We rent equipment to survey, inspection and research crews, and need an omnidirectional four-wheel robot base to carry their instruments. It works on building sites, in yards and in halls. It must drive ahead, sideways and diagonally, and turn on the spot, because crews work in narrow aisles. Renters drive it over thresholds, leave it in the rain and knock it against door frames, so parts that get hit must be replaceable one by one. Our workshop must be able to change a battery without taking the body apart.

Our adapter plates have two rows of M6 hammer nuts for 8 mm T-slots of the 30 series, 308 mm apart. Instruments draw 12 V and 24 V at up to 15 A each, and 48 V at up to 10 A. A host computer commands the base over CAN, and our staff can take over with a 2.4 GHz handset. Anyone standing beside it must be able to stop it with one button. Our chargers and spare drives are all 48 V. We expect to take 200 a year.

| Need | Target or limit |
|---|---|
| Payload | 100 kg |
| Length, and height with mounting slots | at most 750 and 500 mm |
| Width, driving straight | at most 620 mm |
| Circle swept when turning on the spot | at most 1,000 mm |
| Mass without payload | at most 85 kg |
| Clearance beside the wheels, standing loaded | at least 75 mm |
| Speed on the level | at least 1.3 m/s |
| Slope, loaded | 15° |
| Single step, loaded | 40 mm |
| Driving time, loaded, on the level, instruments off | at least 4 h |
| Installed motor power | at most 1,800 W |
| Protection | IP33 |

## Design

**What one wheel has to do**

At the mass limit the loaded base weighs 185 kg, so with the load centred a wheel carries 185 × 9.81 / 4 = 450 N. In a sideways skid at a grip of 0.8 it also takes 360 N at the floor. These two loads size the running gear.

Mecanum wheels would give every direction without steering. But their small rollers would meet the 40 mm step and the grit of a site, so they lose. Skid steering can't travel sideways. I therefore steer and drive all four wheels.

I take a solid tyre of 240 x 60 mm. On 15° each wheel needs 185 × 9.81 × sin 15° × 0.12 / 4 = 14.1 N m at the mass limit. A geared motor above the leg would need a shaft and bevel gears down to the wheel, with more seals near the ground. A direct-drive hub motor avoids them: 350 W, 15 N m rated and 35 N m peak. Its air gap has a radius of about 64.5 mm and the core is 28 mm long, so the rated shear is 15 / (2π × 0.0645² × 0.028) = 20 kPa, which is moderate. At 120 rpm the base does 1.5 m/s.

**Steering above the contact patch**

The steering axis passes through the middle of the tyre, so drive force doesn't turn the leg. If the tyre scrubs at a mean radius of 20 mm, turning it on the spot takes 0.8 × 450 × 0.02 = 7 N m. A 100 W motor with an 80:1 hollow reducer gives 0.32 × 80 × 0.8 = 20 N m, and a quarter turn takes half a second at 180°/s. Four hub motors and four steering motors make 1,800 W, all the power allowed.

The steering range is ±120°. A slip ring would allow endless turning, but the wheel doesn't need it. The cable climbs through the shaft's 14 mm bore and lies in a coil of 2.75 turns above it. A keyed disc meets a stop screw at 125°, in case the controller fails to stop at 120°.

The C45 shaft runs in two 7005 angular-contact bearings in a 6061 housing. A skid puts 360 × 0.292 = 105 N m on the shaft at the lower bearing. With 25 mm outside and 14 mm inside that is 76 MPa. The bearing centres are only 22 mm apart, so the lower one takes 360 × 314 / 22 = 5.1 kN. This is the price of a low deck.

**A short, upright suspension**

Rigid legs would leave one wheel in the air on uneven ground. A single swing arm would tilt the wheel as it rises. I use links 28 mm long, one pair 36 mm above the other, which keep it upright. With the links level, a skid then puts up to (360 × 140 + 450 × 54) / 36 = 2.1 kN along the lower pair. It drops 3 mm and rises 14 mm from the empty stance. The tyre starts 18 mm below the leg's crown and keeps 4 mm at the bump stop.

The two lower links are one milled arm, whose bridge carries the motor's reaction. The spring has 4.2 mm wire and four working coils, about 41 N/mm. The payload adds 245 N to a corner, so the body sinks 6 mm and 8 mm of upward travel remains.

The leg is a welded channel of S355 with 8 mm cheeks and a 5 mm back. Laser-cut blanks need no tooling at 800 legs a year, and the pivot holes are reamed in line after welding. Arm, knuckle and clevis are milled aluminium; shafts, axles and pins are turned, with ground seats. The two hub covers are gravity die cast in A356, since they share most of their form and 1,600 are needed a year.

**A body between turning wheels**

Track is 430 mm and wheelbase 400 mm. On a 15° slope the common centre of gravity may then stand up to 200 / tan 15° = 746 mm high before the base tips lengthwise. Braking downhill at 1 m/s² cuts that to 535 mm, so the controller brakes no harder. After a power loss the brakes asked for below must keep to that cap too, and a payload height has to be worked out from them, for light instruments as well, as the same brake force stops a lighter base harder. A wheel turned crosswise reaches to 215 − 120 = 95 mm from the centreline. That fixes the keel: its ends are 160 mm wide and leave about 15 mm to the tyre. The 48 V, 20 Ah battery lies in it, low and central.

The frame is folded and welded S235. One 3 mm plate forms the floor and both side walls, and four 2 mm bulkheads carry the mounting rails. A tube frame would need separate plates for the steering housings and the electronics. The rails are 6063 extrusions with the required slots, 308 mm apart, so a bruised one is unscrewed and replaced.

The shell is 2 mm 5052, folded and rolled. The side panels take the knocks from door frames; they are milled from 15 mm ABS and held by four screws each. A mould of that length isn't justified for 400 a year. The shell's ends get hit too, so a bumper of the same ABS, 480 mm long and 24 mm high, crosses each of them. It reaches almost 9 mm further out than the stop button above it.

Against spray, foam tape seals the panels to the deck. The floor's lips lie 2 mm behind the shell's lower edges, less than the 2.5 mm probe of IP33.

**Electrics, assembly and service**

All drivers, converters and fuses sit on one 5 mm aluminium tray, which spreads their heat. Four braking resistors hang beneath it in open air. The loaded tray is 296 mm wide and slides in through a 304 mm window in the side wall; the resistors follow from below. The outlets for the instruments, the CAN socket and the charge socket are in the rear face, each with its own coding. The radio receiver sits behind the plastic of one side panel, where metal doesn't screen it.

There is a stop button in each end face, and both act on one safety relay. The controller gets 1.5 s to brake and cross the wheels, then the relay cuts the drives. From full speed, braking at 1 m/s² takes all of that, so the brakes asked for below must hold wheels not yet crossed.

In assembly, the frame gets its steering housings and keel first. Each finished leg slides up into its bearings and is held by a locknut; reducer, motor and stop disc follow from above. Then come tray, shell, lower covers, bumpers, rails and panels.

For a battery change, the plug is reached through a hatch with six screws. The keel comes down after 12 screws at its sides and four at the end covers. A hub motor's 13 mm plug passes through the shaft, but its coil has to be laid from above, with the shell off.

**Check against the brief**

- Payload: 100 kg is what rails and springs are sized for; to be proved by a load test. The drives still fall short of it on the slope and the step.
- Size: met, 698 mm long over the bumpers, 440 mm high and 550 mm wide when driving straight. With the wheels crosswise it is 670 mm wide.
- Swept circle: met, about 860 mm over the side panels.
- Mass: estimated at 68 kg, perhaps up to 77 kg; to be weighed. Of the 8 kg left, hub motors that grow with their peak torque take 4 × 2 × (50 / 35 − 1) = 3.4 kg. The brakes must fit into the rest, which is still to be shown.
- Clearance: met with an even load, as the legs' feet are 92 mm up empty and 86 mm loaded. An off-centre load can press a corner down to the bump stop, at 78 mm, and the tyre's flattening still comes off that. It has to be measured; if it is more than 3 mm, the bump stop must come earlier.
- Speed: met, 1.5 m/s.
- Slope: met for short climbs, on peak torque; long ones overload the hubs and are to be tested. At the mass limit, which the additions may use up, a wheel needs 14.1 N m plus 1.6 N m for rolling resistance of 3%. That is more than its rated 15 N m, and a high payload can make the lower wheels take more, so the stronger hubs need a higher rated torque too.
- Step: missed by this sum, still to be tested. To climb the 40 mm edge by itself a wheel would need 450 × 0.089 = 40 N m, more than its peak of 35 N m, so the other axle has to push or pull. The rear wheels are the harder case, as they carry more of the weight while they climb. Each carries 710 N with the common centre of gravity at 535 mm, a front wheel pulls with 160 N, and 710 × 0.089 − 160 × 0.08 = 50 N m is too much: the hub motors need a higher peak at the same 350 W, which adds mass. The test must also show that the edge gives the grip of 0.7 that this takes.
- Driving time: to be tested. The battery holds 960 Wh, which allows 240 W over 4 h. At 185 kg, rolling at 3% of the weight takes 82 W at the wheels, and the new brakes draw current as long as they are held open.
- Motor power: met, 1,800 W.
- IP33: to be tested.
- Battery change: met, with 22 screws and the body left whole; an adapter plate that covers the hatch must come off first.
- Directions: met, ±120° of steering covers straight, diagonal and sideways travel, and the 43° of a turn on the spot.
- Replaceable parts: met for panels, bumpers, rails and lower covers, each on its own screws. The shell comes off only after the rails, the hatch, the end covers and a side panel. That is too much work for every knock at its ends, so the bumpers take them.
- Mounting slots, outlets, CAN, a receiver for the handset and 48 V supply: provided, with 15 A each at 12 V and 24 V and 10 A at 48 V. That the closed body sheds the heat of this load isn't shown; the tray's temperature has to be worked out.
- Stop button: partly met. A wide payload would cover a button on the deck, and past tall instruments nobody would reach it from the far side, so there is one in each end face, at opposite corners. Holding the stopped base on a slope is missed, as that takes the brakes asked for below.

Weak spots remain. There is no friction brake: parked wheels stand crosswise, but after a power loss shorted motors only slow the base, and I estimate a creep of 0.3 m/s on 10°. That can run someone down, so each hub needs a spring-applied brake in place of the shorting; it costs width, mass and current. It must give more than the 14.1 N m of a 15° slope, but less than 185 × (9.81 × sin 15° + 1) × 0.12 / 4 = 19.6 N m, or it brakes harder than the 1 m/s² downhill. The suspension is short, so hard knocks reach the bump stop, and damper, links and leg have yet to be calculated for them. The steering bearings' static rating must be confirmed for 5.1 kN and more, as a high payload throws weight onto the outer wheels in a skid. This also raises the shaft's 76 MPa, and the sharp corner at the lower bearing's shoulder adds a notch, so the shaft's fatigue strength must be calculated before release. Only 1.5 mm of steel lies between its keyseat and its bore, which must be shown to carry the reducer's peak of 50 N m.

The model that follows has neither the brakes nor the stronger hubs yet. I release it only with both, and with the payload height and the other open calculations worked out.

design.py (build123d, millimetres) builds the pieces and their assembly, and ends with product, the parts list, where each made piece names the folder of its shop programs. Its other words: bodies: what moves as one, the first standing still; joins: how the copies of a body hold; joints: a tree, each at 0 in the pose drawn; stops: copies that meet at the end of a range; loops: pins that close a linkage; couples: gears, screws, belts and cables; rolls: how it runs on the floor; springs: their two ends; cables: drawn only; order: each copy with the way it comes from, and how far; show: about six seconds of the product at work; along: threaded on before the wire is fixed; carries: the load of its use; yearly: how many are made in a year; spec: the ratings, loads, sizes and flows of such a product; drives: what moves each axis; tools: tool points with their payload. Part 1 of 4:

FILE: design.py
"""Four-wheel-steer, four-wheel-drive robot chassis, 698 x 550 x 440, for 100 kg. The front is at -x."""
from math import asin, atan2, cos, degrees, radians, sin, tan

from build123d import *


# ---------------------------------------------------------------- sizes
LENGTH, WIDTH, HEIGHT = 680, 550, 440  # the length is without the bumpers
WHEELBASE, TRACK = 400, 430
CLEAR = {3: 3.4, 4: 4.5, 5: 5.5, 6: 6.6}  # ISO 273 medium
PITCH = {3: 0.5, 4: 0.7, 5: 0.8, 6: 1, 8: 1.25, 10: 1.5}
CLINCH_HOLE = 6.4  # for M5
EDGE_BREAK = 0.3  # on cut edges that a hand meets
SEAT_TIGHT = 0.01  # off the radius of a bearing seat in aluminium, N7
PANEL_HOLE, PANEL_FLAT = 16.4, 7.5  # for buttons and sockets with an M16 x 1 barrel; a flat clocks each socket

# Shell, hatch and rails
DECK_Z, SHELL_T, SHELL_HALF = 420, 2, 259.7
UNDER_DECK = DECK_Z - SHELL_T
END_LEAN, CHIN_LEAN = 12, 40
SHELL_NOSE, SHELL_R, SHELL_HEM_Z = (336, 320), 24, 282
CHIN_NOTCH, CHIN_CORNER = (183, 39), (208, 36)  # half width, and metal left below the nose
LAMP_SLOT, LAMP_DOWN, LAMP_SCREW_Y, LAMP_SCREW_DOWN, LAMP_SINK = (176, 8), 26, 81, 14, 6.3
DRAIN_Y, DRAIN_DOWN, DRAIN_D = 170, 33, 2.4
HATCH_X, HATCH, HATCH_GAP = 44, (128, 182), 0.5
HATCH_SCREWS = [(sx * 57, sy * 44) for sx in (-1, 1) for sy in (-1, 1)] + [(0, -84), (0, 84)]
GASKET_SHEET, GASKET_T, GASKET_LAP = 3, 2, 8
BUTTON_X, BUTTON_Y, STOP_UP = 262, 223, 66  # the power button is in the deck, the stop buttons are in the end faces
BUMPER, BUMPER_UP, BUMPER_R, BUMPER_BEVEL, BUMPER_SCREW_Y = (480, 24), 17, 6, 3, (-210, -70, 70, 210)
SOCKET_UP, SOCKET_PITCH = 45, 40  # in the rear face
SOCKET_KEYS = {"Outlet 12 V": (0,), "Host socket": (30, 150, 270), "Outlet 24 V": (60, 180), "Outlet 48 V": (120, 210), "Charge socket": (90, 240)}  # no plug fits another's socket
RAIL_L, RAIL_W, RAIL_H, RAIL_Y = 528, 40, HEIGHT - DECK_Z, 154
RAIL_FLOOR, RAIL_CHAMBER, RAIL_CHAMBER_Y, RAIL_ACCESS = 7, (8, 16), 14, 9
CAP_L, DRAFT = 31, 0.6
CAP_WALL, CAP_PLUG = 2.2, 8

# Side panel
PANEL_T, PANEL_TOP, PANEL_NOSE_Z, PANEL_FOOT, PANEL_R, BEVEL = 15, 427, 322, (300, 275), 30, 12
PANEL_SCREWS = [(sx * x, z) for x, z in ((130, 408), (190, 313)) for sx in (-1, 1)]
PANEL_RECESS, PANEL_RECESS_DEPTH = 14, 6
PANEL_SCREW_HOLE = 6.6  # lets the ABS grow 1 more than the steel in the sun
PANEL_RIM, PANEL_POCKET, PANEL_BOSS = 18, 10, 26
SEAM_GASKET, SEAM_GROOVE_W, SEAM_GROOVE_DEPTH = (590, 5, 5), 6, 3.4  # the groove's upper edge is level with the deck
SEAM_Z = DECK_Z - SEAM_GROOVE_W / 2
LENS, LENS_UP, LENS_IN = (58, 6), 43, 7
LENS_BAY, LENS_BAY_DEPTH, LENS_BAY_IN = (76, 18), 6, 13
LAMP_BOARD, LAMP_BOARD_IN, LAMP_WIRES_Y, BOARD_T = (68, 13), 4, 3, 1.6

# Welded frame
PLATE_T, PLATE_Z, PLATE_HALF_L, WALL_Y = 3, 279, 291.5, WIDTH / 2 - PANEL_T
PLATE_TOP = PLATE_Z + PLATE_T
LIP_HALF, LIP_DOWN, LIP_RELIEF = 259.5, 34, 2.2  # the lips lie 2 behind the chins, and end so far below the noses
FLOOR_WINDOW, SIDE_WINDOW, SIDE_WINDOW_Y = (270, 130), (250, 136), 162
WALL_STEP_Z, SERVICE_WINDOW, SERVICE_Z = 380, (304, 86), 341
MEMBER_T, MEMBER_X, MEMBER_FLANGE, MEMBER_FLANGE_HALF = 2, (155, 246), 23, 172
MEMBER_HALF, MEMBER_NUT_IN, MEMBER_NOTCH = WALL_Y - PLATE_T, 12.5, (192, 238)
RAIL_SCREW_X = [s * (x - MEMBER_NUT_IN) for x in MEMBER_X for s in (-1, 1)]
HATCH_WINDOW, DECK_PLATE_HALF, DECK_TIP, DECK_BRACE = (96, 152), MEMBER_X[0] - MEMBER_FLANGE + 5, 50, 28
DECK_PLATE_Z = UNDER_DECK - GASKET_T

# Keel and lower covers
KEEL_T, KEEL_HALF_W, KEEL_HALF_L, KEEL_Z, KEEL_TOP = 2, 78, 236, 133, 238
KEEL_END_Z, KEEL_END_RETURN = (130.5, 174), 14
HANGER_Z, HANGER_TONGUE = 200, (-98, 143, 180)
KEEL_SCREWS, KEEL_DIP = [(-168, 220), (168, 220), (-37, 190), (80, 190)], (150, 206)
STRAP_X, STRAP_SCREW_Z = (-89, 132), 190
BATTERY, STRAP_W, PAD_SHEET, PAD_T = (380, 138, 120), 25, 8, 5.5
SIDE_PAD, SIDE_PAD_AT = (50, 30, 6), (165, 165)
BATTERY_Z = KEEL_Z + KEEL_T
COVER_T = 1.5
BELLY_Y, BELLY_TOP, BELLY_ROLL_Z, BELLY_R, BELLY_ROLL, BELLY_Z = 259.5, 278, 237, 100, 42, 166
BELLY_HALF, BELLY_WAIST_Z, BELLY_LIP_Y = 66, 217, 207
BELLY_SCREWS = [(sx * 75, z) for sx in (-1, 1) for z in (244, 269)]
WING_TOP, WING_TIP_Y = 227, 162
END_X, END_TAB, END_KNEE_Z, END_TOP_X, END_R = KEEL_HALF_L + KEEL_T + COVER_T, (66, 157), 172, 296.5, 230
END_LEANS, END_HALVES = (40, 27.5, 15), (84, 119, 161)  # along the rolled face, from its foot
END_TONGUE, END_WING, END_HOLE = (180, 288.5), 30, (54, 9)
END_FOOT_SCREWS, END_FOOT_SLOT, END_EAR_SCREW = (59, 163.5), 3, (244, 252)

# Hub motor; along its axle, from the tyre's middle, + is inboard
TYRE_R, TYRE_HALF, TREAD_PITCHES = 120, 30, 20
AXLE_Z = TYRE_R
COVER_R, COVER_FACE, COVER_FLAT_R, COVER_SEAT = 90, 33.5, 68, 24
HUB_SCREW_R, HUB_SCREWS, HUB_RECESS = 80, 8, 11
OUTER_BOSS, INNER_BOSS = (30, 41), (33, 39)  # radius, and reach along the axle
RIM_R, RIM_BORE_R, RIM_HALF, SPIGOT = 86, 71, 21, 4.5
MAGNET_HALF, STATOR_HALF, STATOR_BORE_R, COIL_HALF = 15, 14, 42, 19.5
HUB_SLOTS, HUB_POLES, LINK_RING = 27, 30, 46
OUTER_BEARING, INNER_BEARING, SMALL_BALL, BALL = (17, 35, 10), (20, 42, 12), 4.8, 6.4  # 6003 and 6004
OUTER_BEARING_Z, INNER_BEARING_Z, INNER_HUB_Z = -33, 21.5, 17
HUB_SEAL, HUB_SEAL_Z, HUB_CIRCLIP = (25, 32, 4), 34.5, (44.5, 1.75)  # the circlip's groove and thickness, DIN 472
CARRIER_Z, CARRIER_HOLES, LEAD_HOLE_Z, LEAD_HOLE_D = (-16, 8), (6, 28, 16), 12.5, 7
AXLE_BORE, AXLE_D, AXLE_FLATS, AXLE_END = 8, 17, 14, 72.5
AXLE_GROMMET_Z, POTTING_L = AXLE_END - 16, 20  # the cable's braid ends in the grommet; behind it the cores are potted in the bore
FLOAT, SEAT_SLIDE = 0.5, 0.006  # room beside what must not bear; off the radius of a sliding bearing seat, g5
CARRIER_SEAT, STATOR_SEAT = 22.06, 84.08  # both knurled
HALL_R, HALL_ARC, HALL_PLUG_R = (49, 65), 100, 53.5
HALL_SENSOR, HALL_LEAD, HALL_LEAD_PITCH, HALL_LEAD_HOLE = (1.5, 4.1, 3), 0.4, 1.27, 0.75  # the three-pin UA package
HALL_SENSOR_R, HALL_SENSOR_Z, HALL_SLOTS = 63.5, 10, (-3, 0, 3)  # in the mouths of these slots, 120 electrical degrees apart

# Leg and suspension; y runs inboard from the steering axis
NECK_D, NECK_Z, CROWN_T = 68, 258, 10
LEG_HALF, CHEEK_T, BACK_T = 34, 8, 5
LEG_FOOT, LEG_SHIN, LEG_KNEE, LEG_SHOULDER = (103, 92), (103, 163), (88, 216), (40, NECK_Z)
CHEEK_FRONT = [(10, NECK_Z), (35, 246, 25), (47, 213), (64, 190), (72, 153), (72, 92, 8)]
BACK_HOLE_Z, BACK_HOLE_D = 113, 26
PIVOT_Y, PIVOT_Z, LINK_L = 82, (104, 140), 28
LINK_R, LINK_T, LINK_X, PIVOT_D, BUSH_WALL, STUD_SPIGOT = 10.5, 8, 16.4, 12, 1, 9
ARM_PIN, ARM_BRIDGE = 10, (7.5, 8)  # the bridge ends so far outboard of the pin, and above it
DROOP, BUMP = -6, 30  # swing of the links, which lie level without a payload: the wheel drops 3 and rises 14
KNUCKLE_Y, KNUCKLE_T, KNUCKLE_HALF, KNUCKLE_Z = 44, 20, 16, (-27, 41)
LUG_EYE, LUG_R, EYE_GAP, EYE_PIN = (10, 34), 7, 12.4, 6
FORK_Y, FORK_R, FORK_T, FORK_MOUTH = 42, 7, 6, 6.5  # holds the wheel's cable above its first bend
CLEVIS_UP, CLEVIS_HALF, CLEVIS_H, CLEVIS_Y, CLEVIS_EYE, CLEVIS_SCREW = 29.5, 15, 16, (-7, 20), 10, (8, 14)
# 41 N/mm, and nearly the same at the wheel: a corner takes 130 N empty, 375 N with the payload and 690 N on the bump stop
SPRING_OD, SPRING_WIRE, SPRING_COILS, SPRING_FREE, TOP_SEAT, LOW_SEAT = 31, 4.2, 4, 47.5, 15, 11
CROWN_PCD, CROWN_PILOT, CROWN_SINK, CROWN_DOWEL, CABLE_SLOT = 50, 30, 13.5, (0, -25), (18, 31)

# Steering
STEER_RANGE, STEER_STOP, STEER_RATIO = 120, 125, 80
SHAFT_Z, SHAFT_FLANGE, SHAFT_BORE, SHAFT_D = NECK_Z + CROWN_T, 8, 14, 22
STEER_BEARING_Z, STEER_BEARING = (286, 308), (25, 47, 12)
STEER_SEAT, STEER_SEAL_D = STEER_BEARING[0] - 2 * SEAT_SLIDE, 32  # both ground
HOUSING_FLANGE, HOUSING_FLANGE_T, HOUSING_D, HOUSING_PILOT, HOUSING_SCREW, HOUSING_TOP = 74, 8, 64, 60, 29, 330
REDUCER, REDUCER_H, REDUCER_PCD, REDUCER_SEAT, REDUCER_FLANGE_Y = 66, 44, 56, 39, 74
DISC_Z, DISC_T, STOP_R, GUARD_D, GUARD_T = HOUSING_TOP + REDUCER_H + 1, 8, 26, 76, 2
KEY_W, KEY_L, KEY_FLOOR, KEY_Z, SHAFT_TOP = 6, 50, 8.5, 360, 389  # DIN 6885-3 low key 6 x 4 x 50
SHAFT_CIRCLIP = (21, 1.2)  # groove and thickness, DIN 471
MOTOR_SIDE, MOTOR_L, MOTOR_PCD, MOTOR_PLUGS = 40, 98, 46, (66, 87)

# Wheel cable
WHEEL_CABLE, WHEEL_CABLE_Z, LEG_CLIP = 6, 392, ((21, 47, 238), (0, -0.73, 0.68))
COIL_R, COIL_PITCH, COIL_QUARTERS, COIL_EXIT = 33, 7, 11, 30  # over the steering shaft
WHEEL_PLUG = (13, 22)  # passes the axle's nut, the knuckle, the crown and the shaft

# Electronics tray
TRAY, TRAY_T, FOOT_T = (296, 496), 5, 3.5
TRAY_TOP = PLATE_TOP + TRAY_T
TRAY_SCREWS = [(sx * 139, sy * 204) for sx in (-1, 1) for sy in (-1, 1)]
DRIVER_AT, BRAKE_RELAY_AT, RESISTOR_AT, CONVERTER_AT = (66, 204), (74, 145), (73, 145), (-88, 87)
CONTACTOR_AT, FUSES_AT, CONTROL_SUPPLY_AT, SAFETY_RELAY_AT, PRECHARGE_AT = (100, -92), (92, 87), (2, 87), (12, -78), (108, -46)
# cased units: length, width, height, and half the distance between their feet
DRIVER, BRAKE_RELAY, CONVERTER, CONTROL_SUPPLY = (110, 76, 32, 60), (44, 34, 30, 28), (78, 74, 32, 45), (56, 40, 22, 33)
CONTACTOR, FUSES, SAFETY_RELAY, PRECHARGE = (42, 42, 46, 28), (78, 70, 26, 44), (90, 24, 56, 50), (50, 20, 15, 30)
RESISTOR, RESISTOR_FLANGE, RESISTOR_FEET, RESISTOR_LEAD = (98, 27, 26), 47.5, (58, 37), (9, 18)  # the lead's hole, from the middle; the lead under the tray
GROMMET_AT, GROMMET_HOLE, LEAD_GROMMET_HOLE, BATTERY_PLUG = (60, 0), 42, 8, (36, 50)
CONTROLLER_AT, CONTROLLER, STANDOFF, STANDOFF_D = (-80, 0), (110, 90), 12, 4.2
CONTROLLER_HOLES = [(x, y) for x in (-50, 0, 50) for y in (-40, 40)]
CONTROLLER_PLUGS = {"supply": (-38, -38), "front left lamp": (-26, -39), "rear left lamp": (-14, -39), "coil": (14, -38), "stop": (29, -39),
                    "front right lamp": (-26, 39), "rear right lamp": (-14, 39), "power": (14, 39), "host": (28, 39),
                    "drivers": (-49, -24), "front light": (-49, 24), "rear light": (49, -24), "battery": (49, 24), "receiver": (49, -8)}

# ---------------------------------------------------------------- helpers
X, Y, Z = Vector(1, 0, 0), Vector(0, 1, 0), Vector(0, 0, 1)
SIDES = (-1, 1)
ON_BASE = (Align.CENTER, Align.CENTER, Align.MIN)
HANGING = (Align.CENTER, Align.CENTER, Align.MAX)


def outline(points, plane=Plane.XY):
    """A face through the points; a third number rounds that corner."""
    with BuildSketch(plane) as sketch:
        Polygon(*[p[:2] for p in points], align=None)
        for p in points:
            if len(p) > 2:
                fillet(sketch.vertices().sort_by_distance((p[0], p[1], 0))[0], p[2])
    return sketch.sketch


def both_sides(half):
    """A symmetric outline from its half at +u."""
    return half + [(-p[0], *p[1:]) for p in reversed(half)]


def folded(corners, t):
    """Section of a folded sheet: one face runs through the corners (u, v, inner radius), the metal lies to its left."""
    ways = [(Vector(*b[:2]) - Vector(*a[:2])).normalized() for a, b in zip(corners, corners[1:])]
    near, far = [], []
    for corner, before, after in zip(corners, ways[:1] + ways, ways + ways[-1:]):
        across = Vector(*corner[:2]) + Z.cross(before + after) * (t / (1 + before.dot(after)))
        radii = [(r + t, r) if before.cross(after).Z > 0 else (r, r + t) for r in corner[2:]]
        near.append((*corner[:2], *[r[0] for r in radii]))
        far.append((across.X, across.Y, *[r[1] for r in radii]))
    return near + far[::-1]


def cut_edges(sheet, at):
    """The edges round that side of a folded sheet on which the point lies, with those of its windows and holes."""
    side, edges = [min(sheet.faces(), key=lambda face: face.distance_to(at))], []
    for face in side:
        for edge in face.edges():
            beyond = next(other for other in sheet.faces() if other != face and edge in other.edges())
            if beyond.normal_at(edge @ 0.5).dot(face.normal_at(edge @ 0.5)) < 0.99:
                edges.append(edge)
            elif beyond not in side:
                side.append(beyond)
    return ShapeList(edges)


def turned(points):
    """Half section (r, z) of a round piece; a third number is a chamfer on that corner, or a fillet if it is negative."""
    out = []
    for before, p, after in zip(points[-1:] + points, points, points[1:] + points[:1]):
        here = Vector(*p[:2])
        if len(p) > 2 and p[2] > 0:
            out += [tuple(here + (Vector(*q[:2]) - here).normalized() * p[2])[:2] for q in (before, after)]
        else:
            out.append((*p[:2], *[-r for r in p[2:]]))
    return out


def half_section(points):
    return outline(points, Plane.XZ)


def ring_section(bore, outside, z0, z1):
    return half_section([(bore / 2, z0), (outside / 2, z0), (outside / 2, z1), (bore / 2, z1)])


def on_circle(r, count, start=0):
    return [(r * cos(radians(start + 360 * k / count)), r * sin(radians(start + 360 * k / count))) for k in range(count)]


def facing(at, way):
    """The place of a screw or nut whose +z points that way."""
    return Plane(origin=at, z_dir=way).location


def tap_drill(d):
    return round(d - PITCH[d], 1)


def drill_depth(d, thread):
    return thread + 3 * PITCH[d]


def half_turn(side):
    return Rot(0, 0, 0 if side > 0 else 180)


# ---------------------------------------------------------------- places worked out from the sizes
CORNER_NAMES = ["front left", "front right", "rear left", "rear right"]
CORNER_SIGNS = [(sx, sy) for sx in SIDES for sy in SIDES]
CORNERS = [Pos(sx * WHEELBASE / 2, sy * TRACK / 2, 0) * half_turn(-sy) for sx, sy in CORNER_SIGNS]
HUB = Location((0, 0, AXLE_Z), (-90, 0, 0))
SLOT_ANGLE = 360 / HUB_SLOTS
HALL_SENSORS = [Rot(0, 0, slot * SLOT_ANGLE) * Pos(HALL_SENSOR_R, 0) for slot in HALL_SLOTS]

NOSE = Vector(SHELL_NOSE[0], 0, SHELL_NOSE[1])
CHIN = Plane(origin=NOSE, x_dir=-Y, z_dir=(cos(radians(CHIN_LEAN)), 0, -sin(radians(CHIN_LEAN))))  # its y runs down the slope
BROW = Plane(origin=NOSE, x_dir=Y, z_dir=(cos(radians(END_LEAN)), 0, sin(radians(END_LEAN))))  # its y runs up the face
CHIN_L = (SHELL_NOSE[1] - SHELL_HEM_Z) / cos(radians(CHIN_LEAN))

PANEL_OUTLINE = both_sides([PANEL_FOOT, (LENGTH / 2, PANEL_NOSE_Z), (LENGTH / 2 - (PANEL_TOP - PANEL_NOSE_Z) * tan(radians(END_LEAN)), PANEL_TOP, PANEL_R)])
PANEL_PLACES = [half_turn(-s) * Location((0, -WALL_Y, 0), (90, 0, 0)) for s in SIDES]
LENS_PLACES = [Location((s * LENGTH / 2, PANEL_NOSE_Z), s * END_LEAN) * Location((-s * LENS_IN, LENS_UP), 90 * s) for s in SIDES]  # y points inward

SLOPE = (Vector(0, *LEG_SHOULDER) - Vector(0, *LEG_KNEE)).normalized()
SLOPE_IN = X.cross(SLOPE)
CLEVIS = Plane(origin=Vector(0, *LEG_KNEE) + SLOPE * CLEVIS_UP + SLOPE_IN * BACK_T, x_dir=X, z_dir=SLOPE_IN)
SHOCK_TOP = CLEVIS.origin + SLOPE_IN * CLEVIS_EYE
SHOCK_FOOT = Vector(0, KNUCKLE_Y + LUG_EYE[0], AXLE_Z + LUG_EYE[1])
SHOCK_L = (SHOCK_TOP - SHOCK_FOOT).length
SHOCK = Plane(origin=SHOCK_TOP, x_dir=X, z_dir=SHOCK_TOP - SHOCK_FOOT)
SPRING_FITTED = SHOCK_L - TOP_SEAT - LOW_SEAT


def shock_stroke(swing):
    """How far the shock closes when the links swing up by this angle."""
    lift = Vector(0, LINK_L * (1 - cos(radians(swing))), LINK_L * sin(radians(swing)))
    return SHOCK_L - (SHOCK_TOP - SHOCK_FOOT - lift).length


def end_way(lean):
    """Up the end cover's face, where it leans so far."""
    return Vector(sin(radians(lean)), 0, cos(radians(lean)))


def meet(start, lean, other, other_lean):
    """Where two leaning faces meet."""
    return start + end_way(lean) * ((other - start).cross(end_way(other_lean)).Y / end_way(lean).cross(end_way(other_lean)).Y)


END_KNEE, END_TOP = Vector(END_X, 0, END_KNEE_Z), Vector(END_TOP_X, 0, PLATE_Z)
END_APEX = meet(END_KNEE, END_LEANS[0], END_TOP, END_LEANS[2])
END_BROW = meet(END_TOP, END_LEANS[2], END_TOP + CHIN.z_dir * (COVER_T + 0.1), CHIN_LEAN)
END_CENTRE = END_APEX - end_way(END_LEANS[1] + 90) * ((END_R + COVER_T) / cos(radians(END_LEANS[1] - END_LEANS[2])))
END_FACE = Plane(origin=END_CENTRE + end_way(END_LEANS[1] + 90) * (END_R + COVER_T), x_dir=Y, z_dir=end_way(END_LEANS[1] + 90))


def end_edge(side):
    """Foot, middle and head of the line on which a wing meets the end cover."""
    return [END_CENTRE + end_way(lean + 90) * (END_R - 0.1) + Y * side * (half - 0.3) for lean, half in zip(END_LEANS, END_HALVES)]


def wing_plane(side):
    """x runs up the wing's front edge, y back from the cover."""
    foot, middle, head = end_edge(side)
    return Plane(origin=foot, x_dir=head - foot, z_dir=(middle - foot).cross(head - foot))


DRIVERS, BRAKE_RELAYS = [[Pos(sx * x, sy * y, TRAY_TOP) * half_turn(-sy) for sx, sy in CORNER_SIGNS] for x, y in (DRIVER_AT, BRAKE_RELAY_AT)]  # their y points inboard
CONVERTERS = [Pos(CONVERTER_AT[0], s * CONVERTER_AT[1], TRAY_TOP) for s in SIDES]
CONTACTOR_ON, FUSES_ON, PRECHARGE_ON = [Pos(*at, TRAY_TOP) for at in (CONTACTOR_AT, FUSES_AT, PRECHARGE_AT)]
CONTROL_SUPPLY_ON, SAFETY_RELAY_ON = [Location((*at, TRAY_TOP), 90) for at in (CONTROL_SUPPLY_AT, SAFETY_RELAY_AT)]
RESISTORS = [Location((sx * RESISTOR_AT[0], sy * RESISTOR_AT[1], PLATE_TOP), (180, 0, 0)) * half_turn(sx) for sx, sy in CORNER_SIGNS]
UNIT_FEET = [place * Pos(s * unit[3], 0, FOOT_T) for unit, places in (
    (DRIVER, DRIVERS), (BRAKE_RELAY, BRAKE_RELAYS), (CONVERTER, CONVERTERS), (CONTACTOR, [CONTACTOR_ON]), (FUSES, [FUSES_ON]), (PRECHARGE, [PRECHARGE_ON]),
    (CONTROL_SUPPLY, [CONTROL_SUPPLY_ON]), (SAFETY_RELAY, [SAFETY_RELAY_ON])) for place in places for s in SIDES]
RESISTOR_SCREWS = [place * Pos(sx * RESISTOR_FEET[0] / 2, sy * RESISTOR_FEET[1] / 2, FOOT_T) for place in RESISTORS for sx, sy in CORNER_SIGNS]
TRAY_FEET = [tuple(round(v, 3) for v in foot.position)[:2] for foot in UNIT_FEET + RESISTOR_SCREWS]
LEAD_GROMMETS = [(sx * RESISTOR_LEAD[0], sy * RESISTOR_AT[1]) for sx, sy in CORNER_SIGNS]
SOCKETS = {socket: BROW.location * Pos((k - len(SOCKET_KEYS) // 2) * SOCKET_PITCH, SOCKET_UP) for k, socket in enumerate(SOCKET_KEYS)}
ENDS = [half_turn(s) * BROW.location for s in SIDES]  # front and rear face
STOP_BUTTONS = [end * Pos(BUTTON_Y, STOP_UP) for end in ENDS]  # at opposite corners
BUMPER_SCREWS = [end * Pos(y, BUMPER_UP) for end in ENDS for y in BUMPER_SCREW_Y]
OVERALL_L = round(2 * (BROW.location * Pos(0, BUMPER_UP - BUMPER[1] / 2 + BUMPER_BEVEL, PANEL_T)).position.X)
STANDOFFS = [(CONTROLLER_AT[0] + x, CONTROLLER_AT[1] + y) for x, y in CONTROLLER_HOLES]
HOUSING_SCREWS = [(sx * HOUSING_SCREW, sy * HOUSING_SCREW) for sx, sy in CORNER_SIGNS]
HOUSING_HOLES = [(sx * WHEELBASE / 2 + x, sy * TRACK / 2 + y) for sx, sy in CORNER_SIGNS for x, y in HOUSING_SCREWS]
MOTOR_SCREWS = on_circle(MOTOR_PCD / 2, 2, 45)


# ---------------------------------------------------------------- welded frame
def make_main_plate():
    """Floor and side walls of the body, with a lip behind each chin that keeps out spray and grit"""
    tip = END_TOP + end_way(CHIN_LEAN) * (CHIN.to_local_coords(END_TOP).Y - LIP_DOWN)
    with BuildPart() as plate:
        extrude(outline(folded(both_sides([(-tip.X, tip.Z), (-END_TOP_X, PLATE_Z, PLATE_T)]), PLATE_T), Plane.XZ), amount=LIP_HALF, both=True)
        with Locations([(0, s * WALL_Y, PLATE_Z) for s in SIDES]):
            Box(2 * (PLATE_HALF_L + LIP_RELIEF), 4 * PLATE_T + 2, 20, mode=Mode.SUBTRACT)
        extrude(outline(folded([(-WALL_Y, UNDER_DECK), (-WALL_Y, PLATE_Z, PLATE_T), (WALL_Y, PLATE_Z, PLATE_T), (WALL_Y, UNDER_DECK)], PLATE_T), Plane.YZ), amount=PLATE_HALF_L, both=True)
        with BuildSketch(Plane.XZ):
            with Locations((0, SERVICE_Z)):
                RectangleRounded(*SERVICE_WINDOW, 8)
            with Locations([(s * (MEMBER_X[1] + 40), WALL_STEP_Z + 40) for s in SIDES]):
                RectangleRounded(80, 80, 6)
            with Locations([(s * WHEELBASE / 2, 362) for s in SIDES]):
                RectangleRounded(60, 64, 8)
            with Locations(PANEL_SCREWS):
                Circle(CLINCH_HOLE / 2)
        extrude(amount=WALL_Y, both=True, mode=Mode.SUBTRACT)
        with BuildSketch(Plane.XY.offset(PLATE_Z)):
            RectangleRounded(*FLOOR_WINDOW, 10)
            with Locations([(0, s * SIDE_WINDOW_Y) for s in SIDES]):
                RectangleRounded(*SIDE_WINDOW, 10)
            with GridLocations(WHEELBASE, TRACK, 2, 2):
                Circle(HOUSING_PILOT / 2 + 0.25)
            with Locations(HOUSING_HOLES):
                Circle(CLEAR[6] / 2)
            with Locations(TRAY_SCREWS):
                Circle(CLINCH_HOLE / 2)
        extrude(amount=PLATE_T, mode=Mode.SUBTRACT)
    return plate.part


def make_cross_member():
    """Bulkhead that carries the rails; its flange points to -x"""
    with BuildPart() as member:
        extrude(outline(folded([(0, PLATE_TOP), (0, UNDER_DECK, MEMBER_T), (-MEMBER_FLANGE, UNDER_DECK)], MEMBER_T), Plane.XZ), amount=MEMBER_HALF, both=True)
        half = [(MEMBER_HALF - 6, PLATE_TOP), (MEMBER_HALF, PLATE_TOP + 6), (MEMBER_HALF, 412), (MEMBER_NOTCH[1], 412), (MEMBER_NOTCH[1], 384, 3), (MEMBER_NOTCH[0], 384, 8), (MEMBER_NOTCH[0], 412), (MEMBER_FLANGE_HALF, 412), (MEMBER_FLANGE_HALF, DECK_Z)]
        extrude(outline(both_sides(half), Plane.YZ), amount=MEMBER_FLANGE, both=True, mode=Mode.INTERSECT)
        with BuildSketch(Plane.YZ):
            with Locations([(y, 349) for y in (-124, 0, 124)]):
                RectangleRounded(100, 94, 12)
            with Locations([(s * TRACK / 2, 334) for s in SIDES]):
                RectangleRounded(46, 64, 12)
        extrude(amount=-MEMBER_T, mode=Mode.SUBTRACT)
        with Locations([(-MEMBER_NUT_IN, s * RAIL_Y, UNDER_DECK) for s in SIDES]):
            Hole(CLINCH_HOLE / 2, MEMBER_T)
    return member.part


def make_deck_plate():
    """Seat of the hatch, lapped under the inner cross members; its braces take the payload's push fore and aft to the side walls"""
    rim = [(DECK_PLATE_HALF, MEMBER_FLANGE_HALF), (DECK_TIP, MEMBER_HALF)]
    window = [(DECK_PLATE_HALF - DECK_BRACE, 108, 8), (DECK_PLATE_HALF - DECK_BRACE, MEMBER_FLANGE_HALF - 12, 8), (DECK_TIP - 12, MEMBER_HALF - DECK_BRACE, 8)]
    with BuildPart() as plate:
        with BuildSketch(Plane.XY.offset(DECK_PLATE_Z)):
            add(outline(both_sides([(x, -y) for x, y in reversed(rim)] + rim)))
            with PolarLocations(0, 2):
                add(outline(both_sides(window)), mode=Mode.SUBTRACT)
            with Locations((HATCH_X, 0)):
                RectangleRounded(*HATCH_WINDOW, 6, mode=Mode.SUBTRACT)
                with Locations(HATCH_SCREWS):
                    Circle(STANDOFF_D / 2, mode=Mode.SUBTRACT)
            with Locations((-72, 0)):
                RectangleRounded(80, 176, 10, mode=Mode.SUBTRACT)
        extrude(amount=-MEMBER_T)
    return plate.part


def make_hatch_gasket():
    """Lies under the edges of hatch and shell; the standoffs keep its squeeze to a third"""
    with BuildPart() as gasket:
        with BuildSketch():
            RectangleRounded(HATCH[0] + 2 * GASKET_LAP, HATCH[1] + 2 * GASKET_LAP, 8)
            RectangleRounded(HATCH_WINDOW[0] + 2, HATCH_WINDOW[1] + 4, 4, mode=Mode.SUBTRACT)
            with Locations(HATCH_SCREWS):
                Circle(4.5 / 2, mode=Mode.SUBTRACT)
        extrude(amount=GASKET_SHEET)
    return gasket.part


def make_keel_hanger():
    with BuildPart() as hanger:
        front, rear, low = HANGER_TONGUE
        end = [(250, HANGER_Z), (268, 236), (268, PLATE_Z)]
        tongue = [(front, HANGER_Z), (front, low, 2), (rear, low, 2), (rear, HANGER_Z)]
        extrude(outline(tongue + both_sides(end), Plane.XZ), amount=PLATE_T / 2, both=True)
        with Locations(Plane.XZ):
            with Locations(KEEL_SCREWS + both_sides([END_EAR_SCREW]) + [(x, STRAP_SCREW_Z) for x in STRAP_X]):
                Hole(CLEAR[5] / 2)
    return hanger.part


def make_belly_bracket():
    y, low = BELLY_Y - COVER_T, BELLY_ROLL_Z
    with BuildPart() as bracket:
        extrude(outline(folded([(y, low), (y, PLATE_Z, PLATE_T), (y - 24, PLATE_Z)], PLATE_T), Plane.YZ), amount=100, both=True)  # flange
        extrude(outline(both_sides([(80, low), (100, low + 20), (100, PLATE_Z)]), Plane.XZ), amount=WIDTH, both=True, mode=Mode.INTERSECT)
        with Locations([facing((x, y, z), Y) for x, z in BELLY_SCREWS]):
            Hole(CLINCH_HOLE / 2, PLATE_T)
    return bracket.part


# ---------------------------------------------------------------- keel
def make_keel_tray():
    """Comes down between the end covers with the battery in it; its sides end behind the hangers"""
    w, t = KEEL_HALF_W, KEEL_T
    with BuildPart() as tray:
        extrude(outline(folded([(-w, KEEL_TOP), (-w, KEEL_Z, t), (w, KEEL_Z, t), (w, KEEL_TOP)], t), Plane.YZ), amount=KEEL_HALF_L - t, both=True)
        with BuildSketch(Plane.XZ):
            with Locations((0, KEEL_TOP)):
                RectangleRounded(2 * KEEL_DIP[0], 2 * (KEEL_TOP - KEEL_DIP[1]), 8)
        extrude(amount=w, both=True, mode=Mode.SUBTRACT)
        with Locations(Plane.XZ):
            with Locations(KEEL_SCREWS):
                Hole(CLINCH_HOLE / 2)
            with Locations([(x, STRAP_SCREW_Z) for x in STRAP_X]):
                Hole(CLEAR[5] / 2)
    return tray.part


def make_keel_end():
    """Closes the keel, and laps over its sides."""
    w, t, (low, high) = KEEL_HALF_W + KEEL_T + 0.1, KEEL_T, KEEL_END_Z
    with BuildPart() as end:
        extrude(outline(folded([(t - KEEL_END_RETURN, -w), (t, -w, t), (t, w, t), (t - KEEL_END_RETURN, w)], t), Plane.XY.offset(low)), amount=high - low)
        with Locations([facing((t, s * END_FOOT_SCREWS[0], END_FOOT_SCREWS[1]), X) for s in SIDES]):
            Hole(CLINCH_HOLE / 2, t)
    return end.part


def make_battery_stop():
    with BuildPart() as stop:
        extrude(outline(folded([(0, 30), (0, 0, KEEL_T), (22, 0)], KEEL_T), Plane.XZ), amount=45, both=True)
    return stop.part


STRAP_TOP = BATTERY_Z + BATTERY[2] + PAD_T + PLATE_T
STRAP_Y = KEEL_HALF_W - KEEL_T - 0.1


def make_battery_strap():
    low = STRAP_SCREW_Z - 10
    with BuildPart() as strap:
        extrude(outline(folded([(STRAP_Y, low), (STRAP_Y, STRAP_TOP, PLATE_T), (-STRAP_Y, STRAP_TOP, PLATE_T), (-STRAP_Y, low)], PLATE_T), Plane.YZ), amount=STRAP_W / 2, both=True)
        with Locations(facing((0, 0, STRAP_SCREW_Z), Y)):
            Hole(CLINCH_HOLE / 2)
    return strap.part


def make_strap_pad():
    """Squeezed between strap and battery"""
    with BuildPart() as pad:
        with BuildSketch():
            RectangleRounded(STRAP_W - 2, BATTERY[1] - 12, 3)
        extrude(amount=-PAD_SHEET)
    return pad.part


def make_side_pad():
    """Keeps the battery off the straps' nuts"""
    with BuildPart() as pad:
        with BuildSketch():
            RectangleRounded(*SIDE_PAD[:2], 3)
        extrude(amount=SIDE_PAD[2])
    return pad.part


def make_electronics_tray():
    """Spreads the heat of the drivers, and of the braking resistors that hang under it in the open air"""
    with BuildPart() as tray:
        with BuildSketch():
            RectangleRounded(*TRAY, 8)
            for places, d in ((TRAY_SCREWS, CLEAR[5]), (TRAY_FEET, 4), (STANDOFFS, STANDOFF_D), ([GROMMET_AT], GROMMET_HOLE), (LEAD_GROMMETS, LEAD_GROMMET_HOLE)):
                with Locations(places):
                    Circle(d / 2, mode=Mode.SUBTRACT)
        extrude(amount=TRAY_T)
    return tray.part


# ---------------------------------------------------------------- skin
# Shell, belly cover and end cover are too large and limp to be tumbled: their edges are broken with a hand-held flap brush before they are coated
def make_shell(brushed=True):
    x, z = SHELL_NOSE
    half = [(x - (z - SHELL_HEM_Z) * tan(radians(CHIN_LEAN)), SHELL_HEM_Z), (x, z, SHELL_T), (x - (DECK_Z - z) * tan(radians(END_LEAN)), DECK_Z, SHELL_R - SHELL_T)]
    with BuildPart() as shell:
        extrude(outline(folded(both_sides(half), SHELL_T), Plane.XZ), amount=SHELL_HALF, both=True)
        for chin in [Plane(half_turn(s) * CHIN.location) for s in SIDES]:
            with BuildSketch(chin):
                add(outline(both_sides([(CHIN_NOTCH[0], CHIN_NOTCH[1], 3), (CHIN_NOTCH[0] + 11, CHIN_L + 1)])))
                for s in SIDES:
                    add(outline([(s * CHIN_CORNER[0], CHIN_L), (s * SHELL_HALF, CHIN_CORNER[1]), (s * SHELL_HALF, CHIN_L)]))
                with Locations((0, LAMP_DOWN)):
                    SlotOverall(*LAMP_SLOT)
                with Locations([(s * DRAIN_Y, DRAIN_DOWN) for s in SIDES]):
                    Circle(DRAIN_D / 2)
            extrude(amount=SHELL_T + 1, both=True, mode=Mode.SUBTRACT)
        with BuildSketch(Plane.XY.offset(DECK_Z)):
            with Locations((HATCH_X, 0)):
                RectangleRounded(HATCH[0] + 2 * HATCH_GAP, HATCH[1] + 2 * HATCH_GAP, 4 + HATCH_GAP)
        extrude(amount=-SHELL_T, mode=Mode.SUBTRACT)
        if brushed:
            chamfer(cut_edges(shell.part, (0, RAIL_Y, DECK_Z)) + cut_edges(shell.part, (0, RAIL_Y, UNDER_DECK)), EDGE_BREAK)
        with Locations([half_turn(end) * CHIN.location * Pos(s * LAMP_SCREW_Y, LAMP_SCREW_DOWN) for end in SIDES for s in SIDES]):
            CounterSinkHole(CLEAR[3] / 2, LAMP_SINK / 2, SHELL_T + 1, 90)
        with BuildSketch(Plane.XY.offset(DECK_Z)):
            with Locations((BUTTON_X, -BUTTON_Y)):
                Circle(PANEL_HOLE / 2)
            with Locations([(x, s * RAIL_Y) for x in RAIL_SCREW_X for s in SIDES]):
                Circle(CLEAR[5] / 2)
        extrude(amount=-SHELL_T, mode=Mode.SUBTRACT)
        with BuildSketch(*SOCKETS.values()):
            Circle(PANEL_HOLE / 2)
            split(bisect_by=Plane.XZ.offset(PANEL_FLAT), keep=Keep.BOTTOM)
        extrude(amount=-SHELL_T, mode=Mode.SUBTRACT)
        with Locations(STOP_BUTTONS):
            Hole(PANEL_HOLE / 2, SHELL_T + 1)
        with Locations(BUMPER_SCREWS):
            Hole(CLINCH_HOLE / 2, SHELL_T + 1)
    return shell.part


def make_hatch():
    with BuildPart() as hatch:
        with BuildSketch():
            RectangleRounded(*HATCH, 4)
            with Locations(HATCH_SCREWS):
                Circle(CLEAR[3] / 2, mode=Mode.SUBTRACT)
        extrude(amount=SHELL_T)
    return hatch.part


BELLY_APEX_Z = BELLY_ROLL_Z - BELLY_R * tan(radians(BELLY_ROLL / 2))
BELLY_HEEL_Y = BELLY_Y - (BELLY_APEX_Z - BELLY_Z) * tan(radians(BELLY_ROLL))
BELLY_SECTION = folded([(BELLY_LIP_Y, BELLY_Z), (BELLY_HEEL_Y, BELLY_Z, COVER_T), (BELLY_Y, BELLY_APEX_Z, BELLY_R - COVER_T), (BELLY_Y, BELLY_TOP)], COVER_T)


def make_belly_cover(brushed=True):
    flare = BELLY_HALF + BELLY_TOP - BELLY_WAIST_Z
    with BuildPart() as cover:
        extrude(outline(BELLY_SECTION, Plane.YZ), amount=flare, both=True)
        extrude(outline(both_sides([(BELLY_HALF, BELLY_Z), (BELLY_HALF, BELLY_WAIST_Z, 30), (flare, BELLY_TOP)]), Plane.XZ), amount=WIDTH, both=True, mode=Mode.INTERSECT)
        if brushed:
            chamfer(cut_edges(cover.part, (0, BELLY_Y, BELLY_ROLL_Z)) + cut_edges(cover.part, (0, BELLY_Y - COVER_T, BELLY_ROLL_Z)), EDGE_BREAK)
        with Locations([facing((x, BELLY_Y, z), Y) for x, z in BELLY_SCREWS]):
            Hole(CLEAR[5] / 2, COVER_T + 1)
    return cover.part


def make_belly_wing():
    """Arched gusset, welded inside each edge of the belly cover."""
    foot = (BELLY_LIP_Y + 9, BELLY_Z + COVER_T)
    with BuildPart() as wing:
        with BuildSketch(Plane.YZ):
            add(outline([*BELLY_SECTION[4:7], (WING_TIP_Y, foot[1]), (WING_TIP_Y, BELLY_TOP)]))
            with BuildLine():
                Polyline((WING_TIP_Y, WING_TOP - 1.5), (WING_TIP_Y, WING_TOP), (BELLY_Y, WING_TOP), (BELLY_Y, foot[1]), foot)
                RadiusArc(foot, (WING_TIP_Y, WING_TOP - 1.5), -75)
            make_face(mode=Mode.INTERSECT)
        extrude(amount=COVER_T / 2, both=True)
    return wing.part


def make_end_cover(brushed=True):
    """Its tongue lies on the main plate's lip; the wings' welds cover its inner edges."""
    tip = END_BROW + end_way(CHIN_LEAN) * ((END_TONGUE[1] - END_BROW.Z) / cos(radians(CHIN_LEAN)))
    corners = [(END_X, END_TAB[1]), (END_X, END_KNEE_Z, COVER_T), (END_APEX.X, END_APEX.Z, END_R), (END_BROW.X, END_BROW.Z, COVER_T), (tip.X, tip.Z)]
    edge = [(half, END_R * sin(radians(END_LEANS[1] - lean))) for lean, half in zip(END_LEANS, END_HALVES)]
    with BuildPart() as cover:
        extrude(outline(folded(corners, COVER_T), Plane.XZ), amount=200, both=True)
        with BuildSketch(END_FACE):
            with BuildLine():
                ThreePointArc(*edge)
                Polyline(edge[2], (END_TONGUE[0], END_FACE.to_local_coords(tip).Y + 1), (210, 90), (210, -90), (edge[0][0] - 8, -90), (edge[0][0] - 8, edge[0][1] - 13), edge[0])
            make_face()
            mirror(about=Plane.YZ)
            with Locations([(s * END_HOLE[0], 0) for s in SIDES]):
                Circle(END_HOLE[1] / 2)
        extrude(amount=60, both=True, mode=Mode.SUBTRACT)
        with Locations(Plane(origin=END_KNEE + end_way(END_LEANS[0]) * 2, x_dir=Y, z_dir=-end_way(END_LEANS[0]))):  # shoulders, so that the foot tab folds free
            with Locations([(s * (END_TAB[0] + 50), 0, 0) for s in SIDES]):
                Box(100, 40, 30, align=ON_BASE, mode=Mode.SUBTRACT)
        if brushed:
            chamfer(cut_edges(cover.part, END_FACE.origin), EDGE_BREAK)
        with BuildSketch(Plane.YZ.offset(END_X)):
            with Locations([(s * END_FOOT_SCREWS[0], END_FOOT_SCREWS[1] + END_FOOT_SLOT / 2) for s in SIDES]):
                SlotCenterToCenter(END_FOOT_SLOT, CLEAR[5], rotation=90)
        extrude(amount=-COVER_T, mode=Mode.SUBTRACT)
    return cover.part


def make_end_ear():
    """Welded inside the end cover, and screwed to the keel's hanger from outside"""
    x, z = END_EAR_SCREW
    with BuildPart() as ear:
        with BuildSketch(Plane.XZ):
            add(outline([(x - 8, z - 10, 3), (END_TOP_X, z - 26), (END_TOP_X, z + 10), (x - 8, z + 10, 3)]))
            with Locations((END_CENTRE.X, END_CENTRE.Z)):
                Circle(END_R - 0.1, mode=Mode.INTERSECT)
            with Locations(END_EAR_SCREW):
                Circle(CLINCH_HOLE / 2, mode=Mode.SUBTRACT)
        extrude(amount=COVER_T / 2, both=True)
    return ear.part


def make_end_wing():
    """Flared return, welded behind each slanting edge of the end cover."""
    foot, middle, head = [wing_plane(1).to_local_coords(p) for p in end_edge(1)]
    with BuildPart() as wing:
        with BuildSketch():
            with BuildLine():
                ThreePointArc((foot.X, foot.Y), (middle.X, middle.Y), (head.X, head.Y))
                Polyline((head.X, head.Y), (head.X - 4, END_WING), (22, END_WING), (0, 3), (foot.X, foot.Y))
            make_face()
        extrude(amount=COVER_T)
    return wing.part


def lens_bays():
    with BuildSketch() as bays:
        with Locations([p * Pos(0, LENS_BAY_IN - LENS_IN) for p in LENS_PLACES]):
            RectangleRounded(*LENS_BAY, 3)
    return bays.sketch


def lens_slots():
    with BuildSketch() as slots:
        with Locations(LENS_PLACES):
            SlotOverall(*LENS)
    return slots.sketch


def seam_groove():
    with BuildSketch() as groove:
        with Locations((0, SEAM_Z)):
            SlotCenterToCenter(SEAM_GASKET[0], SEAM_GROOVE_W)
    return groove.sketch


def make_side_panel():
    """Lies on its back; y is the height above the floor."""
    with BuildPart() as panel:
        extrude(outline(PANEL_OUTLINE), amount=PANEL_T)
        chamfer(panel.edges().group_by(Axis.Z)[-1], BEVEL)
        with BuildSketch() as pocket:
            add(outline(PANEL_OUTLINE))
            offset(amount=-PANEL_RIM, kind=Kind.INTERSECTION)
            fillet([v for v in pocket.vertices() if v.Y < PANEL_NOSE_Z + 20], 8)
            for x, z in PANEL_SCREWS:
                with Locations((x, z)):
                    Circle(PANEL_BOSS / 2, mode=Mode.SUBTRACT)
                    if z < SERVICE_Z:
                        Rectangle(PANEL_BOSS, PANEL_BOSS, align=(Align.CENTER, Align.MAX), mode=Mode.SUBTRACT)
            fillet([v for v in pocket.vertices() if abs(v.X) < 250 and min(abs(v.Y - PANEL_TOP + PANEL_RIM), abs(v.Y - PANEL_FOOT[1] - PANEL_RIM)) < 0.01], 7)
        extrude(amount=PANEL_POCKET, mode=Mode.SUBTRACT)
        extrude(seam_groove(), amount=SEAM_GROOVE_DEPTH, mode=Mode.SUBTRACT)
        extrude(lens_bays(), amount=LENS_BAY_DEPTH, mode=Mode.SUBTRACT)
        extrude(lens_slots(), amount=PANEL_T, mode=Mode.SUBTRACT)
        with Locations([(x, z, PANEL_T) for x, z in PANEL_SCREWS]):
            CounterBoreHole(PANEL_SCREW_HOLE / 2, PANEL_RECESS / 2, PANEL_RECESS_DEPTH)
    return panel.part


def make_bumper():
    """Lies on its back; it takes the knocks at one end of the shell"""
    with BuildPart() as bumper:
        with BuildSketch():
            RectangleRounded(*BUMPER, BUMPER_R)
        extrude(amount=PANEL_T)
        chamfer(bumper.edges().group_by(Axis.Z)[-1], BUMPER_BEVEL)
        with Locations([(y, 0, PANEL_T) for y in BUMPER_SCREW_Y]):
            CounterBoreHole(PANEL_SCREW_HOLE / 2, PANEL_RECESS / 2, PANEL_RECESS_DEPTH)
    return bumper.part


def make_seam_gasket():
    """Stuck into the panel's groove; the edge of the deck and the steel wall under it squeeze it by a third"""
    with BuildPart() as gasket:
        Box(*SEAM_GASKET, align=HANGING)
    return gasket.part

def make_amber_lens():
    """Its face follows the panel's bevel; two feet carry the lamp board."""
    face = PANEL_T - BEVEL + LENS_IN + 0.3
    with BuildPart() as lens:
        with BuildSketch(Plane.XY.offset(LENS_BAY_DEPTH)):
            SlotOverall(LENS[0] - 0.6, LENS[1] - 0.3)
        extrude(amount=PANEL_T, taper=DRAFT)
        split(bisect_by=Plane(origin=(0, 0, face), z_dir=(0, -1, 1)), keep=Keep.BOTTOM)
        with BuildSketch(Plane.XY.offset(LENS_BAY_DEPTH)):  # flange
            with Locations((0, LAMP_BOARD_IN)):
                RectangleRounded(LAMP_BOARD[0] + 2, LAMP_BOARD[1] + 0.8, 3)
        extrude(amount=-2)
        with Locations([(s * (LAMP_BOARD[0] / 2 - 2), LAMP_BOARD_IN, LENS_BAY_DEPTH - 2) for s in SIDES]):
            Box(4, 9, 2, align=HANGING)
    return lens.part


def make_lamp_board():
    """Conformally coated, as spray reaches its edge"""
    with BuildPart() as board:
        with BuildSketch():
            RectangleRounded(*LAMP_BOARD, 2)
        extrude(amount=BOARD_T)
    return board.part


RAIL_SECTION = both_sides([(RAIL_W / 2, 0, 1), (RAIL_W / 2, RAIL_H, 2), (4.1, RAIL_H, 0.5), (4.1, RAIL_H - 2.2, 0.5), (8.25, RAIL_H - 2.2, 0.5), (8.25, RAIL_FLOOR + 4, 0.5), (5, RAIL_FLOOR, 0.5)])


def make_rail():
    """Extrusion with the slot 8 of the 30 series (8.2 open, 16.5 inside, lips 2.2), for M6 hammer nuts."""
    with BuildPart() as rail:
        with BuildSketch(Plane.YZ):
            add(outline(RAIL_SECTION))
            with Locations([(s * RAIL_CHAMBER_Y, RAIL_H / 2) for s in SIDES]):
                RectangleRounded(*RAIL_CHAMBER, 1, mode=Mode.SUBTRACT)
        extrude(amount=RAIL_L / 2, both=True)
        with Locations([(x, 0, 0) for x in RAIL_SCREW_X]):
            Hole(CLEAR[5] / 2, RAIL_FLOOR + 1)
        with Locations([(x, 0, RAIL_H) for x in RAIL_SCREW_X]):
            Hole(RAIL_ACCESS / 2, 3)  # lets the screws' heads through the lips
    return rail.part


CAP_SECTION = [(0, 0), (CAP_L, 0), (CAP_L, 1.5), (3, RAIL_H, 3), (0, RAIL_H)]


def cap_wedge():
    """The cap's outside."""
    with BuildPart() as wedge:
        with BuildSketch(Plane.YZ):
            with Locations((0, RAIL_H / 2)):
                RectangleRounded(RAIL_W, RAIL_H, 1)
        extrude(amount=CAP_L, taper=DRAFT)
        extrude(outline(CAP_SECTION, Plane.XZ), amount=RAIL_W / 2, both=True, mode=Mode.INTERSECT)
        with BuildSketch(Plane.YZ.offset(CAP_L)):
            Rectangle(RAIL_W - 14, 10)
        extrude(amount=-4, taper=2 * DRAFT, mode=Mode.SUBTRACT)
    return wedge.part


def make_rail_cap():
    chambers = [(s * RAIL_CHAMBER_Y, RAIL_H / 2) for s in SIDES]
    with BuildPart() as cores:
        with BuildSketch(Plane.YZ.offset(-CAP_PLUG)):
            with Locations((0, RAIL_H / 2)):
                RectangleRounded(2 * RAIL_CHAMBER_Y - RAIL_CHAMBER[0] - 0.6, RAIL_H - 2 * CAP_WALL, 1.5)
            with Locations(chambers):
                RectangleRounded(RAIL_CHAMBER[0] - 3, RAIL_CHAMBER[1] - 3, 1)
        extrude(amount=CAP_PLUG + CAP_L - 9, taper=DRAFT)
        slope = Vector(CAP_SECTION[3][0], 0, RAIL_H) - Vector(CAP_L, 0, CAP_SECTION[2][1])
        split(bisect_by=Plane(origin=(CAP_SECTION[3][0], 0, RAIL_H), z_dir=Y.cross(slope)).offset(-CAP_WALL), keep=Keep.BOTTOM)
    with BuildPart() as cap:
        add(cap_wedge())
        with BuildSketch(Plane.YZ):  # plugs
            with Locations(chambers):
                RectangleRounded(RAIL_CHAMBER[0] - 0.3, RAIL_CHAMBER[1] - 0.3, 1.2)
        extrude(amount=-CAP_PLUG, taper=DRAFT)
        chamfer(cap.edges().group_by(Axis.X)[0], 0.5)
        add(cores.part, mode=Mode.SUBTRACT)
    return cap.part


# ---------------------------------------------------------------- steering
def housing_profile():
    """From the main plate's top."""
    top, seat, lip = HOUSING_TOP - PLATE_TOP, STEER_BEARING[1] / 2 - SEAT_TIGHT, STEER_BEARING[1] / 2 - 3
    low, high = STEER_BEARING_Z[0] + STEER_BEARING[2] - PLATE_TOP, STEER_BEARING_Z[1] - PLATE_TOP
    return turned([(seat, -PLATE_T, 0.5), (HOUSING_PILOT / 2, -PLATE_T, 0.5), (HOUSING_PILOT / 2, 0), (47, 0, 0.5), (47, HOUSING_FLANGE_T, 0.5), (HOUSING_D / 2, HOUSING_FLANGE_T),
                   (HOUSING_D / 2, top, 0.5), (seat, top, 0.5), (seat, high), (lip, high), (lip, low), (seat, low)])


REDUCER_THREAD = 12


def make_steering_housing():
    """Seats two 7005 bearings and a 32 x 47 seal"""
    with BuildPart() as housing:
        revolve(half_section(housing_profile()), Axis.Z)
        Box(HOUSING_FLANGE, HOUSING_FLANGE, 200, mode=Mode.INTERSECT)
        with Locations(HOUSING_SCREWS):
            Hole(6 / 2)
        with Locations([(x, y, HOUSING_TOP - PLATE_TOP) for x, y in on_circle(REDUCER_PCD / 2, 4, 45)]):
            CounterBoreHole(tap_drill(4) / 2, 4 / 2, REDUCER_THREAD, drill_depth(4, REDUCER_THREAD))
    return housing.part


LOCKNUT_Z = STEER_BEARING_Z[1] + STEER_BEARING[2]
DISC_TOP = DISC_Z + DISC_T
SHAFT_STEP, SHAFT_CIRCLIP_Z = HOUSING_TOP - 2 * FLOAT, DISC_TOP + GUARD_T + FLOAT  # the reducer's sleeve floats on its key between them
SPACER_Z = STEER_BEARING_Z[0] + STEER_BEARING[2]


def shaft_profile():
    """From the flange's underside."""
    z = lambda height: height - SHAFT_Z
    bore, seat, keyed = SHAFT_BORE / 2, STEER_SEAT / 2, SHAFT_D / 2 - 0.01
    groove, low, high = SHAFT_CIRCLIP[0] / 2, z(SHAFT_CIRCLIP_Z - 0.1), z(SHAFT_CIRCLIP_Z + SHAFT_CIRCLIP[1])
    return turned([(13, -3), (CROWN_PILOT / 2 - 0.02, -3, 0.5), (CROWN_PILOT / 2 - 0.02, 0), (NECK_D / 2, 0, 0.5), (NECK_D / 2, SHAFT_FLANGE, 0.5), (STEER_SEAL_D / 2, SHAFT_FLANGE),
                   (STEER_SEAL_D / 2, z(STEER_BEARING_Z[0]), 1), (seat, z(STEER_BEARING_Z[0])), (seat, z(LOCKNUT_Z - 2.5), 0.5), (11.3, z(LOCKNUT_Z - 2.5)), (11.3, z(LOCKNUT_Z + 0.5)), (12.5, z(LOCKNUT_Z + 0.5)),
                   (12.5, z(SHAFT_STEP), 1), (keyed, z(SHAFT_STEP)), (keyed, low), (groove, low), (groove, high), (keyed, high), (keyed, z(SHAFT_TOP), 0.5), (bore, z(SHAFT_TOP), 2), (bore, 5)])


def make_steering_shaft():
    """Hollow for the wheel's cable and its plug. It slides into both bearings by hand; their locknut, M25 x 1.5, is done up with a KM5 socket"""
    with BuildPart() as shaft:
        revolve(half_section(shaft_profile()), Axis.Z)
        with BuildSketch(Plane.YZ.offset(KEY_FLOOR)):
            with Locations((0, KEY_Z - SHAFT_Z)):
                SlotOverall(KEY_L, KEY_W, rotation=90)
        extrude(amount=4, mode=Mode.SUBTRACT)
        with Locations(on_circle(CROWN_PCD / 2, 4, 45)):
            Hole(6 / 2)
        with Locations(CROWN_DOWEL):
            Hole(5 / 2)
    return shaft.part


def spacer_profile():
    length, bore, face, collar = STEER_BEARING_Z[1] - SPACER_Z, STEER_BEARING[0] / 2 + 0.05, 15.25, STEER_BEARING[1] / 2 - 3.5
    return turned([(bore, 0, 0.8), (face, 0), (face, length / 2 - 1), (collar, length / 2 - 1, 0.3), (collar, length / 2 + 1, 0.3), (face, length / 2 + 1), (face, length), (bore, length, 0.8)])


def make_bearing_spacer():
    """Ground to the housing's step, so that the tight locknut gives the bearings their preload; its collar keeps it in line until the shaft comes"""
    with BuildPart() as spacer:
        revolve(half_section(spacer_profile()), Axis.Z)
    return spacer.part


def keyed_hole():
    """Slips over the steering shaft and its key."""
    with BuildSketch() as hole:
        Circle(SHAFT_D / 2 + 0.15)
        Rectangle(KEY_FLOOR + 4.3, KEY_W + 0.2, align=(Align.MIN, Align.CENTER))
    return hole.sketch


def make_limit_disc():
    """Its sector meets the stop screw before the cable's coil is wound too far"""
    half = 180 - STEER_STOP - degrees(asin(4.25 / STOP_R))
    with BuildPart() as disc:
        with BuildSketch():
            Circle(31)
            Polygon((0, 0), (60 * sin(radians(half)), 60 * cos(radians(half))), (-60 * sin(radians(half)), 60 * cos(radians(half))), align=None, mode=Mode.INTERSECT)
            Circle(19)
            add(keyed_hole(), mode=Mode.SUBTRACT)
        extrude(amount=DISC_T)
    return disc.part


def make_coil_guard():
    """Keeps the cable's coil out of the steering's stop"""
    with BuildPart() as guard:
        with BuildSketch():
            Circle(GUARD_D / 2)
            add(keyed_hole(), mode=Mode.SUBTRACT)
        extrude(amount=GUARD_T)
    return guard.part


# ---------------------------------------------------------------- leg and suspension
def make_leg_crown():
    with BuildPart() as crown:
        with BuildSketch():
            Circle(NECK_D / 2)
            Rectangle(2 * LEG_HALF, LEG_SHOULDER[0], align=(Align.CENTER, Align.MIN))
            Circle(CROWN_PILOT / 2, mode=Mode.SUBTRACT)
            with Locations((0, CABLE_SLOT[1] / 2)):
                RectangleRounded(*CABLE_SLOT, 5, mode=Mode.SUBTRACT)
            with Locations(CROWN_DOWEL):
                Circle(5 / 2, mode=Mode.SUBTRACT)
        extrude(amount=CROWN_T)
        with Locations([facing((x, y, 0), -Z) for x, y in on_circle(CROWN_PCD / 2, 4, 45)]):
            CounterSinkHole(CLEAR[6] / 2, CROWN_SINK / 2, counter_sink_angle=90)
    return crown.part


LEG_BACK = [LEG_FOOT, (*LEG_SHIN, 2 * BACK_T), (*LEG_KNEE, 2 * BACK_T), LEG_SHOULDER]


def make_leg_cheek():
    with BuildPart() as cheek:
        extrude(outline([LEG_FOOT, LEG_SHIN, LEG_KNEE, LEG_SHOULDER] + CHEEK_FRONT, Plane.YZ), amount=CHEEK_T / 2, both=True)
        for z, d in zip(PIVOT_Z, (ARM_PIN, STUD_SPIGOT)):
            with Locations(facing((0, PIVOT_Y, z), X)):
                Hole(d / 2)
    return cheek.part
